**Hand-over: disposable needle, 20 G x 1½ inch**

I visited a hospital buying group. They want a sterile, single-use hypodermic needle for drawing drugs from vials and injecting them. It must arrive with its point covered. They need 50 million a year. This is a cheap product and every fraction of a cent counts.

**Must fit**
- Luer slip and Luer lock syringes, ISO 80369-7. Socket: 6% taper, mouth 4.270 to 4.315 mm, at least 7.5 mm deep. Lugs: 7.73 to 7.83 mm across. Syringe cones measure 3.925 to 3.990 mm at the tip. Apart from the lugs, stay under 6.73 mm diameter for the first 5.5 mm, where the lock collar sits.
- Their pack pocket, 70 x 10 mm, with the point covered.

**Must do**
- Needle tube to ISO 9626: outside 0.86 to 0.92 mm, bore at least 0.56 mm. Exposed length 35.5 to 39.5 mm. Yellow colour code, ISO 6009.
- Hold a 54 N pull on the tube (ISO 7864).
- No leak at 3 bar for 30 s.
- Pierce 13 and 20 mm vial stoppers without punching out rubber.
- Nurses fit the needle to the syringe with the point still covered: 27 N push, or 100 N mm twist.
- Uncovering takes a straight pull of 5 to 20 N. The covered point must touch nothing.
- At most 1.5 g complete, because they pay for clinical waste by weight.

**Life**
It meets watery drugs and alcohol. It is sterilised in its pack with ethylene oxide at up to 55 °C, keeps for five years, and is used once.

**Our side**
We are a medical disposables firm with clean-room moulding, extrusion, thermoforming, metal pressing and grinding, bonding, printing, automatic assembly and packing. We buy in wire, tube, rubber parts, resins and films, and send out for sterilising.

**Design reasoning**

**What the brief loads**

Three loads shape the needle. The tube must hold 54 N in a plastic body. The cover must carry 27 N of push and 100 N mm of twist into that body, yet come off at 5 to 20 N. The syringe's cone stretches the socket for as long as it is fitted.

The layout is a moulded hub, a steel cannula, an epoxy joint and a pull-off cap. Heights below start at the hub's rear face.

**A socket the syringe can wedge into**

The socket is 4.29 mm at the mouth, narrows 0.06 mm per mm and is 8.1 mm deep. The smallest syringe tip, 3.925 mm, touches after (4.29 - 3.925) / 0.06 = 6.1 mm, so 2 mm is left before the funnel and the cones always seal first.

The hub is medical polypropylene, coloured yellow. Pushing the cone 0.5 mm past contact stretches the bore 0.03 mm, or 0.75%, which polypropylene takes. Polycarbonate would bond better to the glue, but it can crack under such a steady stretch when drugs or alcohol reach it. The wall is about 0.7 mm just ahead of the barrel and 0.6 mm at the socket's end.

The lugs span 7.78 mm. Between them the flange is 6.4 mm and the barrel 5.8 mm, inside the 6.73 mm limit.

**Holding steel in polypropylene**

Moulding the hub round the tube would save the glue. With 5.9 mm buried, the grip area is π x 0.9 x 5.9 = 16.7 mm², so 54 N needs 3.2 MPa of friction. At a friction of 0.2 that is 16 MPa of squeeze, and polypropylene will not keep that up for five years.

So the tube is glued. Epoxy on plasma-treated polypropylene should give 2 to 5 MPa, and the low end calls for about 27 mm². The well at the nose is 1.66 to 1.69 mm across and 2.9 mm deep with its end cones. With the nose's face it gives about 18 mm². The guide bore behind it, 1.0 to 1.05 mm across and 2.7 mm long, and the seat bring the total to 28 mm². The stress is then 54 / 28 = 1.9 MPa. Four ring grooves, 0.04 mm deep, back up the bond.

A 0.7 mm throat stops the 0.9 mm tube, which stands on a conical seat of 10 degrees a side. The seat sets the exposed length, takes the push of piercing and keeps epoxy from the open end.

**Tube and point**

The cannula is hard-drawn stainless steel 304, 0.9 mm outside with a 0.15 mm wall, so the bore is 0.6 mm. Its section is π x 0.75 x 0.15 = 0.35 mm², and 54 N puts 153 MPa in it, below even the yield of annealed 304. It is 44 mm long, with 38.1 mm beyond the hub.

One slanted cut would leave a curved edge at the front. Two facets at 18 degrees, with the tube rolled 45 degrees each way, bring it to a point. The main bevel is 11 degrees, so the rubber is spread over 4.3 mm. The bore's edge at the heel is blasted dull, so that it does not cut a core from a stopper.

**Where the cap may grip**

The cap could grip the smooth barrel. But a 0.75 mm wall round 5.8 mm is 7.3 mm across, which fouls the lock collar. So the cap sits further forward, on four ribs, with its mouth 6.9 mm from the rear face and 1.4 mm beyond the collar's zone.

**One cap, two opposite demands**

Friction alone cannot do both jobs. To pass 100 N mm at a radius of 2.74 mm with friction 0.2 takes 182 N of squeeze, and the cap would then need about 35 N to pull off. So twist and pull get separate features.

For the pull, a ring bead grips all four rib crests by 0.09 mm on the diameter. I estimate 72 N of squeeze, which gives 72 x (0.2 - 0.009) = 14 N, the 0.009 being the ribs' taper. This is still to be tested.

For the twist, four splines lie between the ribs. The bead slips at about 40 N mm, and after about 24 degrees the splines meet the ribs. At a radius of about 2.1 mm, 100 N mm is 12 N on each rib.

For the push, a shoulder in the cap lands on a step in each rib. The contact is 4 x 0.29 x 0.73 = 0.85 mm², so 27 N gives 32 MPa if the bead carries nothing. That is close to polypropylene's yield of about 33 MPa.

Ribs and splines have 60 degree wedge ends, so the cap turns itself into line from almost any roll. The mouth is already 0.6 mm over the ribs' high part when the wedges meet. Exactly edge on edge, it may need a slight twist.

The cap is 55 mm long, with an 8.2 mm collar and a shaft of 6.4 to 6.2 mm. At 8.2 mm all the way, with the same bore, it would weigh about 42 mm² x 53 mm x 0.905 mg/mm³ = 2.0 g, over the limit on its own. Eight low ridges give the fingers hold.

**Moulding 50 million**

Both plastic pieces are injection moulded. As a guide, 64 cavities at 10 s a shot make 50 million in 2,170 hours.

In the hub, the Luer core meets the well pin in the throat. The sleeve round the nose draws back first, so the pin's rings strip from a free wall: 0.08 mm on 1.67 mm is 4.8%. Ribs, guide and well are drafted. The gate is on the flange, away from the sealing taper.

The cap is moulded over a long cooled core with about 0.5 degrees of draft in the bore. Its bead strips off at (5.55 - 5.42) / 5.42 = 2.4%. The hot gate sits in a dimple in the closed end, and its pip stays 0.6 mm below the rim.

Needle tube, polypropylene, epoxy and silicone oil are bought in. The tube is cut, ground and blasted here.

**Assembly, nose up**

1. Plasma treat the nose, well and guide.
2. Seat the cannula, with a jig holding its point on the axis.
3. Dose epoxy through a split head that shapes a 1.6 mm cone round the tube. Open the head and cure. In the oven the epoxy thins and wicks down the guide.
4. Test for blockage, inspect the point and apply silicone.
5. Press on the cap, pack and sterilise.

The jig matters. Free in the guide, the tube could lean 0.075 mm in 3 mm, which is 1.1 mm at the point. The cap can tilt by about 0.5 mm there, and the gap to its wall is only 1.24 mm.

**Check against the brief**

- Luer socket and lugs: met. Mouth 4.29 ± 0.02 mm, depth 8.1 mm, lugs 7.78 ± 0.05 mm; at most 6.4 mm across elsewhere in the collar's zone.
- Pack pocket: met, 61.9 x 8.2 mm.
- Tube: met, 0.9 mm outside and 0.6 mm bore. Exposed length: met, 38.1 mm from the hub and 36.5 mm from the glue cone.
- Colour: met, yellow hub.
- 54 N pull: to be tested. The hub bond at 1.9 MPa has almost no margin over the low end of its range, so the well must be made deeper unless pulls on sterilised and aged needles show a stronger bond. The bond to steel carries 2.5 MPa, and the nose at its outermost groove at most 16 MPa.
- 3 bar without a leak: to be tested.
- Stoppers without coring: to be tested.
- Fitting through the cap: to be tested. The twist has a positive drive; the rib steps are the weak spot under 27 N. With the crests at their lower size limit the contact is 4 x 0.276 x 0.73 = 0.81 mm² and the stress 33.5 MPa if the bead carries nothing, just over yield, so the ribs need thicker or higher steps before release.
- Uncovering at 5 to 20 N: missed at the size limits and after long storage. The estimate is 14 N at nominal size when new, but 3 N with both pieces at their loose limits and 21 N at the tight ones, where the rib crests bed in. After years in store the nominal hold may relax to about 3.5 N. At the tight limit the pull also nears the roughly 22 N that holds the hub on a slip syringe. Retuning the squeeze can't cure it: the hold fades to a quarter, and 5 N is itself a quarter of 20 N, which leaves nothing for the size limits. Before release the cap needs a hold that doesn't depend on lasting squeeze and lets it lean no further, with trial pulls at both size limits, new and aged, because a cap that slips off bares the point. The model doesn't have this new hold yet: its cap still relies on the squeeze of the ring bead.
- Covered point clear: met at rest if the jig keeps the point within 0.5 mm of the axis. With the cap tilted the other way about 0.2 mm remains at the side at nominal size, and 4.8 mm at the end. If the cap's socket and the low ribs vary as much as the bead and crests, 0.07 mm more play adds 0.035 x 46 / 5.8 = 0.3 mm of tilt, and the point touches. They must fit closer, or the bore be made wider. To be tested with a side load on the cap.
- Mass: met, 1.3 g against 1.5 g: cap 1.0 g, hub 0.16 g, tube 0.12 g and epoxy 0.01 g.
- Sterilising at 55 °C, drugs and alcohol, five years: to be tested.
- Volume: to be tested on the real cycle times. Cost: not costed.

design.py (build123d, millimetres) builds the pieces and their assembly, and ends with product, the parts list, where each made piece names the folder of its shop programs. Its other words: bodies: what moves as one, the first standing still; joins: how the copies of a body hold; joints: a tree, each at 0 in the pose drawn; after: joints that move first; holds_by: the pair that keeps a setting, or hand, or load; stops: copies that meet at the end of a range; order: each copy with the way it comes from, and how far; show: about six seconds of the product at work; stands: false if it is held, hung or bolted down; comes_out: pulls right out; in_place: wound, tied or threaded where it sits; yearly: how many are made in a year; spec: the ratings, loads, sizes and flows of such a product; turn: leaves its place by turning; tolerances: datums, sizes and fits that matter, by piece.

FILE: design.py
from math import cos, radians, sin, tan

from build123d import *


# Female Luer lock, ISO 80369-7. Hub, cannula and plug lie about Z, with z = 0 at the hub's rear face.
LUER_D, LUER_TAPER, LUER_DEPTH = 4.29, 0.06, 8.1
LUER_LEAD = 0.1  # rounded mouth
LUG_SPAN, LUG_T, LUG_EDGE = 7.78, 0.8, 0.1
LUG_W, FLANGE_D = 3.4, 6.4  # between the lugs the flange, with its gate stub, clears the lock collar's thread
FLANGE_T, BLEND = 1.1, 0.25

# Hub outside
HUB_L = 17.4
BARREL_D, BARREL_END_D, BARREL_L = 5.8, 5.6, 4.6
WAIST_D, DOME_D = 5.4, 5.0
DOME_MID_D, DOME_MID_Z, DOME_END = 4.1, 10.1, 11.5
NOSE_ROOT_D, NOSE_D, NOSE_BLEND = 2.8, 2.7, 2.0
RIBS, RIB_T, DRAFT = 4, 0.85, 0.5
RIB_STEP, RIB_D, RIB_END_D, RIB_END = 11.4, 4.8, 4.7, 15.9
RIB_CHAMFER_L, RIB_CHAMFER_H = 0.8, 0.4
WEDGE_ANGLE = 60  # ribs and splines meet edge to edge, so the cap turns into line from any roll
TAPER = 2 * tan(radians(DRAFT))  # on the diameter

# Cannula: 20 G regular wall, ISO 9626, with a lancet point
TUBE_D, TUBE_START, EXPOSED = 0.9, 11.5, 38.1
TUBE_WALL = 0.15
BEVEL_ANGLE, BEVEL_L = 11, 4.3
FACET_ANGLE, FACET_ROLL = 18, 45  # the bore's edge at the heel is blasted dull against coring, and drawn sharp
TIP = HUB_L + EXPOSED

# Cannula joint
FUNNEL_MID_D, FUNNEL_MID_Z, FUNNEL_END = 2.9, 9.5, 10.7
THROAT_D, SEAT_ANGLE, GUIDE_D = 0.7, 10, 1.0  # the tube's end stands in a conical seat between the two
GUIDE_END_D = 1.05
WELL_START = 14.5
WELL_D, WELL_MOUTH_D, WELL_CONE = 1.65, 1.9, 0.4
KEYS, KEY_PITCH, KEY_W, KEY_DEPTH = 4, 0.5, 0.3, 0.04  # ring grooves that back up the bond and strip at under 5%
CONE_H, CONE_MID_D, CONE_TOP_D = 1.6, 1.8, 1.0
THROAT_END, SEAT_END = (TUBE_START + (d - TUBE_D) / 2 / tan(radians(SEAT_ANGLE)) for d in (THROAT_D, GUIDE_D))

# Cap outside, about Z, with z = 0 at its mouth
CAP_L, CAP_END_D, CAP_EDGE = 55.0, 5.8, 0.2
COLLAR_D, COLLAR_L = 8.2, 2.6
SLEEVE_D, SLEEVE_END_D, SLEEVE_END = 7.1, 6.9, 10.1
SHAFT_D, SHAFT_END_D, SHAFT_END = 6.4, 6.2, 38.2
RIDGES, RIDGE_W, RIDGE_H = 8, 1.1, 0.1
DIMPLE_D, DIMPLE_FLOOR_D, DIMPLE_DEPTH = 3.6, 3.0, 0.8
PIP_D, PIP_H = 0.6, 0.2  # what is left of the gate, down in the dimple

# Cap inside
MOUTH_LEAD, SHOULDER, SOCKET_END, BORE_END = 0.5, 4.5, 8.4, 53.4
MOUTH_D, ENTRY_D = 6.4, 5.6
BEAD_START, BEAD_END, BEAD_RAMP = 2.0, 2.8, 0.4  # a ring bead, ramped both ways to lead the ribs in and to strip off its core
SQUEEZE = 0.09  # the bead grips all four ribs by this much on the diameter
SOCKET_D, SOCKET_END_D, NECK_END = 4.9, 4.83, 9.0
BORE_D, BORE_END_D, BORE_FILLET = 4.1, 3.3, 0.5
SPLINE_W, SPLINE_START = 0.8, 3.0
SPLINE_D, SPLINE_RAMP = 4.25, 2.1  # the ramp is so long that the mouth has centred the hub before the wedges meet
CAP_SEATED = RIB_STEP - SHOULDER

APART, SKEW, HUB_ROLL, BEVEL_ROLL = 12.1, 0.5, 18, 32


def radii(*points):
    """(diameter, z) points as the (radius, z) points of a half section."""
    return [(d / 2, z) for d, z in points]


def corners(sketch, *points):
    """The corners of a half section at these (diameter, z) points."""
    return [sketch.vertices().sort_by_distance(point)[0] for point in radii(*points)]


def crest(z):
    """The span of the ribs' high part at z."""
    return BARREL_END_D - TAPER * (z - BARREL_L)


def entry(z):
    """The cap's bore at z on either side of the bead, which guides the ribs' high part."""
    return ENTRY_D - TAPER * (z - MOUTH_LEAD)


def bead(z):
    """The bore of the cap's bead at z: it has the ribs' taper, and so bears along its length."""
    return crest(CAP_SEATED + z) - SQUEEZE


def wedge_ends(waste, way):
    """Cuts a half section off four ribs or splines, swept along way to either flank: each end is a wedge at every radius."""
    half = radians(WEDGE_ANGLE / 2)
    for k in range(RIBS):
        for side in (1, -1):
            sweep_way = Vector(0, side * sin(half), way * cos(half)).rotate(Axis.Z, k * 360 / RIBS)
            extrude(waste.rotate(Axis.Z, k * 360 / RIBS), amount=1.5 * RIB_T, dir=sweep_way, mode=Mode.SUBTRACT)


def glue_wall():
    """What the epoxy fills, from the tube's end to the nose: seat, guide bore, a cone, the ring grooves and a flared mouth."""
    def well(z, depth=0):
        return WELL_D + TAPER * (z - WELL_START) + 2 * depth, z

    points = [(TUBE_D, TUBE_START), (GUIDE_D, SEAT_END), (GUIDE_END_D, WELL_START), well(WELL_START + WELL_CONE)]
    for k in range(KEYS):
        z = (WELL_START + HUB_L) / 2 + (k - (KEYS - 1) / 2) * KEY_PITCH
        points += [well(z - KEY_W / 2), well(z - KEY_W / 4, KEY_DEPTH), well(z + KEY_W / 4, KEY_DEPTH), well(z + KEY_W / 2)]
    return points + [well(HUB_L - WELL_CONE), (WELL_MOUTH_D, HUB_L)]


def make_hub():
    socket_end = (LUER_D - LUER_TAPER * LUER_DEPTH, LUER_DEPTH)
    chamfer_d = RIB_END_D - 2 * RIB_CHAMFER_H
    run_out_d, run_out = RIB_END_D + 2 * RIB_CHAMFER_H, RIB_END - 2 * RIB_CHAMFER_L
    with BuildPart() as hub:
        # Flange with two lugs, and four drafted ribs
        with BuildSketch():
            Circle(FLANGE_D / 2)
            Rectangle(LUG_SPAN + 1, LUG_W)
        extrude(amount=FLANGE_T)
        with BuildSketch(Plane.XY.offset(BARREL_L)):
            with PolarLocations(BARREL_D / 2, RIBS):
                Rectangle(BARREL_D - NOSE_D / 2, RIB_T)
        extrude(amount=HUB_L - BARREL_L, taper=DRAFT)
        # Their crests: the cap's bead grips a rib's high part, and its step stops the cap
        with BuildSketch(Plane.XZ) as crests:
            Polygon(*radii((0, 0), (LUG_SPAN, 0), (LUG_SPAN, LUG_T), (BARREL_D, FLANGE_T), (BARREL_END_D, BARREL_L),
                           (crest(RIB_STEP), RIB_STEP), (RIB_D, RIB_STEP), (RIB_END_D, RIB_END), (0, RIB_END)), align=None)
            fillet(corners(crests, (LUG_SPAN, LUG_T)), LUG_EDGE)
        revolve(axis=Axis.Z, mode=Mode.INTERSECT)
        # Their ends: chamfered, and pointed along the chamfer
        with BuildSketch(Plane.XZ, mode=Mode.PRIVATE) as waste:
            Polygon(*radii((WELL_D, RIB_END), (chamfer_d, RIB_END), (run_out_d, run_out), (run_out_d, HUB_L), (WELL_D, HUB_L)), align=None)
            fillet(corners(waste, (chamfer_d, RIB_END)), BLEND)
        wedge_ends(waste.sketch, -1)
        # Barrel, waist, dome and nose
        with BuildSketch(Plane.XZ) as body:
            with BuildLine():
                Polyline(radii((DOME_D, LUER_DEPTH), (WAIST_D, BARREL_L), (BARREL_END_D, BARREL_L), (BARREL_D, FLANGE_T),
                               (0, FLANGE_T), (0, HUB_L), (NOSE_D, HUB_L), (NOSE_ROOT_D, DOME_END)))
                ThreePointArc(radii((NOSE_ROOT_D, DOME_END), (DOME_MID_D, DOME_MID_Z), (DOME_D, LUER_DEPTH)))
            make_face()
            fillet(corners(body, (NOSE_ROOT_D, DOME_END)), NOSE_BLEND)
        revolve(axis=Axis.Z)
        fillet(hub.edges().filter_by(GeomType.CIRCLE).filter_by_position(Axis.Z, FLANGE_T - 0.01, FLANGE_T + 0.01), BLEND)
        # Luer socket, funnel, throat, seat, guide bore and glue well
        with BuildSketch(Plane.XZ):
            with BuildLine():
                Polyline(radii(socket_end, (LUER_D, 0), (0, 0), (0, HUB_L), *reversed(glue_wall()[1:]),
                               (THROAT_D, THROAT_END), (THROAT_D, FUNNEL_END)))
                ThreePointArc(radii((THROAT_D, FUNNEL_END), (FUNNEL_MID_D, FUNNEL_MID_Z), socket_end))
            make_face()
        revolve(axis=Axis.Z, mode=Mode.SUBTRACT)
        fillet(hub.faces().sort_by(Axis.Z)[0].inner_wires()[0].edges(), LUER_LEAD)
    return hub.part


def point_faces():
    """The main bevel, which looks toward +Y, and the two facets: planes with their normals out of the steel."""
    def slanted(angle, roll, through):
        a, r = radians(angle), radians(roll)
        return Plane(through, z_dir=(cos(a) * sin(r), cos(a) * cos(r), sin(a)))

    heel, tip = (0, TUBE_D / 2, TIP - BEVEL_L), (0, -TUBE_D / 2, TIP)
    return [slanted(BEVEL_ANGLE, 0, heel), slanted(FACET_ANGLE, FACET_ROLL, tip), slanted(FACET_ANGLE, -FACET_ROLL, tip)]


def make_cannula():
    with BuildPart() as cannula:
        with BuildSketch(Plane.XY.offset(TUBE_START)):
            Circle(TUBE_D / 2)
            Circle(TUBE_D / 2 - TUBE_WALL, mode=Mode.SUBTRACT)
        extrude(amount=TIP - TUBE_START)
        for face in point_faces():
            split(bisect_by=face, keep=Keep.BOTTOM)
    return cannula.part


def make_epoxy_plug():
    top = HUB_L + CONE_H
    with BuildPart() as plug:
        # It lines the guide bore down to the seat, fills the well, covers the nose and climbs the tube
        with BuildSketch(Plane.XZ):
            with BuildLine():
                Polyline(radii((CONE_TOP_D, top), (TUBE_D, top), *glue_wall(), (NOSE_D, HUB_L)))
                Spline(radii((NOSE_D, HUB_L), (CONE_MID_D, HUB_L + CONE_H / 2), (CONE_TOP_D, top)), tangents=[(-1, 3), (-1, 4)])
            make_face()
        revolve(axis=Axis.Z)
    return plug.part


def make_cap():
    dimple_floor = CAP_L - DIMPLE_DEPTH
    pip_top = dimple_floor + PIP_H
    ramp_start, ramp_end = BEAD_START - BEAD_RAMP, BEAD_END + BEAD_RAMP
    # Four drafted splines, which turn the hub by its ribs; each nose rises from the wall as a wedge
    with BuildPart() as splines:
        with BuildSketch(Plane.XY.offset(SPLINE_START)):
            with PolarLocations((SPLINE_D + BARREL_D) / 4, RIBS):
                Rectangle((BARREL_D - SPLINE_D) / 2, SPLINE_W)
        extrude(amount=NECK_END - SPLINE_START, taper=-DRAFT)
        with BuildSketch(Plane.XZ, mode=Mode.PRIVATE) as waste:
            Polygon(*radii((MOUTH_D, 0), (MOUTH_D, SPLINE_START), (BARREL_D, SPLINE_START), (BORE_D, SPLINE_START + SPLINE_RAMP), (BORE_D, 0)), align=None)
        wedge_ends(waste.sketch, 1)
    with BuildPart() as cap:
        # Low grip ridges with rounded corners
        for k in range(RIDGES):
            with BuildSketch(Plane.XZ.rotated((0, 0, k * 360 / RIDGES)).offset(SOCKET_D / 2)):
                with Locations((0, SHAFT_END / 2)):
                    RectangleRounded(RIDGE_W, SHAFT_END, RIDGE_W / 3)
            extrude(amount=COLLAR_D / 2)
        with BuildSketch(Plane.XZ):
            Polygon(*radii((0, SLEEVE_END), (SHAFT_D + 2 * RIDGE_H, SLEEVE_END), (SHAFT_END_D + 2 * RIDGE_H, SHAFT_END), (0, SHAFT_END)), align=None)
        revolve(axis=Axis.Z, mode=Mode.INTERSECT)
        # Collar, sleeve, shaft and the closed end with its dimple
        with BuildSketch(Plane.XZ) as outside:
            Polygon(*radii((0, 0), (COLLAR_D, 0), (COLLAR_D, COLLAR_L), (SLEEVE_D, COLLAR_L), (SLEEVE_END_D, SLEEVE_END),
                           (SHAFT_D, SLEEVE_END), (SHAFT_END_D, SHAFT_END), (CAP_END_D, CAP_L), (DIMPLE_D, CAP_L),
                           (DIMPLE_FLOOR_D, dimple_floor), (PIP_D, dimple_floor), (PIP_D, pip_top), (0, pip_top)), align=None)
            fillet(corners(outside, (COLLAR_D, COLLAR_L), (SLEEVE_D, COLLAR_L), (CAP_END_D, CAP_L), (DIMPLE_D, CAP_L),
                           (DIMPLE_FLOOR_D, dimple_floor)), CAP_EDGE)
        revolve(axis=Axis.Z)
        # Lead-in, entry with its bead, shoulder, the socket for the low ribs, a neck, and the long bore
        with BuildSketch(Plane.XZ) as bore:
            Polygon(*radii((0, 0), (MOUTH_D, 0), (ENTRY_D, MOUTH_LEAD), (entry(ramp_start), ramp_start), (bead(BEAD_START), BEAD_START),
                           (bead(BEAD_END), BEAD_END), (entry(ramp_end), ramp_end), (entry(SHOULDER), SHOULDER),
                           (SOCKET_D, SHOULDER), (SOCKET_END_D, SOCKET_END), (BORE_D, NECK_END), (BORE_END_D, BORE_END), (0, BORE_END)), align=None)
            fillet(corners(bore, (BORE_END_D, BORE_END)), BORE_FILLET)
        revolve(axis=Axis.Z, mode=Mode.SUBTRACT)
        add(splines.part)
    return cap.part


def lying(roll):
    return Rot(roll, 0, 0) * Rot(0, 90, 0) * Rot(0, 0, 90)


AXIS_Z, UP = COLLAR_D / 2, Vector(0, 0, 1)
# The cap's mouth when seated and when laid down, and the far point about which SKEW turns one into the other
SEATED, LAID = Vector(CAP_SEATED, 0, AXIS_Z), Vector(0, -APART, AXIS_Z)
PIVOT = (SEATED + LAID) / 2 + UP.cross(LAID - SEATED) / (2 * tan(radians(SKEW / 2)))
CAP_CLEAR, IN_LINE = 58, -SKEW
GRIP_L, LUER_IN = SHOULDER - BEAD_START, 6  # how far the cap grips, and how far a syringe's cone goes in
BEAD_MID = (BEAD_START + BEAD_END) / 2
ON_BEAD = [bead(BEAD_MID) / 2, 0, BEAD_MID]
GRIP_N, GRIP_NMM, LOST_TURN = 14, 40, 24  # what the bead holds against a pull and a twist, and the twist until the splines drive
ON_HUB = [LUER_DEPTH, 0, AXIS_Z]
ON_CAP = [SLEEVE_END + 5, -APART, AXIS_Z]

if __name__ == "__main__":
    assembly = Compound(children=[
        Pos(0, 0, AXIS_Z) * lying(HUB_ROLL) * make_hub(),  # Hub-1
        Pos(0, 0, AXIS_Z) * lying(BEVEL_ROLL) * make_cannula(),  # Cannula-1
        Pos(0, 0, AXIS_Z) * lying(HUB_ROLL) * make_epoxy_plug(),  # Epoxy plug-1
        Pos(LAID) * Rot(0, 0, SKEW) * lying(HUB_ROLL - 180 / RIBS) * make_cap(),  # Cap-1
    ])

product = {
    "name": "Hypodermic needle 20 G x 1.5 inch",
    "yearly": 50_000_000,
    "pieces": {
        "Hub": {"folder": "hub", "material": "PP medical", "finish": "#ecd83c translucent plastic"},
        # Welded tube, drawn hard to several times the yield of annealed 304
        "Cannula": {"folder": "cannula", "material": "stainless steel 304", "finish": "stainless steel"},
        "Epoxy plug": {"folder": "epoxy_plug", "material": "cast epoxy", "finish": "white plastic"},
        "Cap": {"folder": "cap", "material": "PP medical", "finish": "frosted clear plastic"},
    },
    "bodies": {"needle": ["Hub-1", "Cannula-1", "Epoxy plug-1"], "cap": ["Cap-1"]},
    # The epoxy bonds to 28 mm2 of plasma-treated hub, from the seat to the nose's face; the ring grooves are a reserve
    "joins": [["Cannula-1", "Epoxy plug-1", "glue"], ["Epoxy plug-1", "Hub-1", "glue"]],
    # The cap is a free piece. The slide is its way on and off the needle; the turn is no pivot, but the hand carrying it
    # from the table onto the needle's line. The stop and the grip act only on that line. Seated, it also twists
    # by LOST_TURN each way until its splines meet the ribs, which is in the Luer lock's curve and has no joint
    "joints": [{"name": "cap", "type": "turn-slide", "on": "needle", "moves": "cap",
                "at": PIVOT, "axis": [1, 0, 0], "about": UP,
                "range": {"slide": [0, CAP_CLEAR], "turn": [IN_LINE, 0]},
                "after": {"cap.slide": CAP_CLEAR, "cap.turn": IN_LINE}, "comes_out": True, "holds_by": ["Cap-1", "Hub-1"]}],
    "stops": [{"joint": "cap.slide", "at": 0, "between": ["Cap-1", "Hub-1"]}],
    "order": [{"put": ["Hub-1"]},
              {"put": ["Cannula-1"], "from": [1, 0, 0], "travel": 10},
              # Dosed nose up round the seated tube, and cured with a jig holding the point on the axis
              {"put": ["Epoxy plug-1"], "in_place": "poured"},
              {"put": ["Cap-1"], "from": [1, 0, 0], "travel": CAP_CLEAR}],
    "show": [{"move": {"cap.slide": CAP_CLEAR}, "seconds": 1}, {"move": {"cap.turn": IN_LINE}, "seconds": 0.8},
             {"move": {"cap.slide": 0}, "seconds": 1.5}, {"move": {"cap.slide": CAP_CLEAR}, "seconds": 1.2},
             {"move": {"cap.turn": 0}, "seconds": 0.7}, {"move": {"cap.slide": 0}, "seconds": 0.8}],
    "stands": False,
    # Cores and rib slots are cut steel-safe and tuned cavity by cavity. The socket's band is that of ISO 80369-7;
    # those of ribs and bead keep the squeeze between 0.02 and 0.18, where the crests bed in and so limit the hold
    "tolerances": {
        "Hub": {"datums": [[0, (LUER_D + FLANGE_D) / 4, 0], [0, (LUER_D - LUER_TAPER * BARREL_L) / 2, BARREL_L]],
                "features": [{"at": [0, (GUIDE_D + GUIDE_END_D) / 4, (SEAT_END + WELL_START) / 2], "size": [-0.035, 0.035]},
                             {"at": [0, (LUER_D - LUER_TAPER * FLANGE_T) / 2, FLANGE_T], "size": [-0.02, 0.02]},
                             {"at": [LUG_SPAN / 2, 0, LUG_T / 2], "size": [-0.05, 0.05]},
                             {"at": [crest(CAP_SEATED + BEAD_MID) / 2, 0, CAP_SEATED + BEAD_MID], "size": [-0.03, 0.05]}]},
        "Cap": {"datums": [[0, (MOUTH_D + COLLAR_D) / 4, 0], ON_BEAD], "features": [{"at": ON_BEAD, "size": [-0.04, 0.04]}]}},
    "spec": {
        "size": [TIP, None, None], "grams": 1.3, "bar": 3, "range_c": [5, 55],
        "mates": [["Hub-1", "luer female lock"]],
        "wetted": ["Hub-1", "Cannula-1", "Epoxy plug-1"], "meets": ["water", "ethanol"],
        "flows": [{"of": "water", "bar": 3, "in": [1, 0, AXIS_Z], "out": [TIP - BEVEL_L, 0, AXIS_Z], "bore": 0.56}],
        "loads": [{"on": "Cannula-1", "newtons": 54, "way": [1, 0, 0], "at": [TIP - BEVEL_L, 0, AXIS_Z]}, {"in": "Hub-1", "bar": 3}],
        "acts": [
            # The fingers pull the pack's tabs and hold the cap through its film; the pack isn't drawn
            {"act": "seal peel", "mate": "blister pack", "from": 0, "to": 20, "grip": "Cap-1", "at": ON_CAP, "hold": "lid paper",
             "by": ["adhesive"], "curve": [[0, 0], [2, 6], [4, 4], [20, 4]], "source": "context notes, Handling 2; force guessed"},
            # Slip or lock, as the syringe has it. The hand holds the seated cap, whose shoulder pushes and whose splines turn the hub
            {"act": "luer slip", "mate": "luer slip syringe", "from": 0, "to": LUER_IN, "grip": "Cap-1", "at": ON_CAP, "hold": "syringe barrel",
             "by": ["taper friction"], "curve": [[0, 0], [LUER_IN - 0.5, 0.5], [LUER_IN, 27]], "source": "context notes, Handling 3"},
            {"act": "luer lock", "mate": "luer lock syringe", "from": 0, "to": 270 + LOST_TURN, "grip": "Cap-1", "at": ON_CAP, "hold": "syringe barrel",
             "by": ["lugs in the collar thread", "taper friction", "the bead slipping on the ribs"], "source": "context notes, Handling 3",
             "curve": [[0, 0], [20, 3], [235, 5], [248, GRIP_NMM], [248 + LOST_TURN, GRIP_NMM], [270 + LOST_TURN, 100]]},
            {"act": "pull cap off", "joint": "cap.slide", "from": 0, "to": CAP_CLEAR, "grip": "Cap-1", "at": ON_CAP, "hold": "Hub-1",
             "by": [["Cap-1", "Hub-1"]], "source": "worked",
             "curve": [[0, GRIP_N], [SHOULDER - BEAD_END, 9], [GRIP_L, 3], [GRIP_L + BEAD_RAMP, 0], [CAP_CLEAR, 0]]},
            # In the vial the hand holds the syringe, which drives the hub
            {"act": "pierce stopper", "mate": "vial stopper", "from": 0, "to": 20, "grip": "Hub-1", "at": ON_HUB, "hold": "vial",
             "by": ["cutting of the rubber", "drag on the silicone film"], "curve": [[0, 0], [BEVEL_L, 3], [BEVEL_L + 2, 1], [20, 1]], "source": "context notes, Handling 6"},
            {"act": "withdraw from stopper", "mate": "vial stopper", "from": 20, "to": 0, "grip": "Hub-1", "at": ON_HUB, "hold": "vial",
             "by": ["drag on the silicone film"], "curve": [[20, 1.5], [19, 1], [BEVEL_L, 1], [0, 0]], "source": "guessed"},
            {"act": "push cap on, if unused", "joint": "cap.slide", "from": CAP_CLEAR, "to": 0, "grip": "Cap-1", "at": ON_CAP, "hold": "Hub-1",
             "by": [["Cap-1", "Hub-1"]], "source": "worked",
             "curve": [[CAP_CLEAR, 0], [GRIP_L + BEAD_RAMP, 0], [GRIP_L, 6], [SHOULDER - BEAD_END, 10], [0, GRIP_N + 1]]},
            {"act": "luer slip off, to discard", "mate": "luer slip syringe", "from": LUER_IN, "to": 0, "grip": "Hub-1", "at": ON_HUB, "hold": "syringe barrel",
             "by": ["taper friction"], "curve": [[LUER_IN, 22], [LUER_IN - 0.5, 0.5], [0, 0]], "source": "worked"},
            {"act": "luer lock off, to discard", "mate": "luer lock syringe", "from": 270, "to": 0, "grip": "Hub-1", "at": ON_HUB, "hold": "syringe barrel",
             "by": ["lugs in the collar thread", "taper friction"], "curve": [[270, 60], [235, 5], [20, 3], [0, 0]], "source": "guessed"},
        ],
    },
}
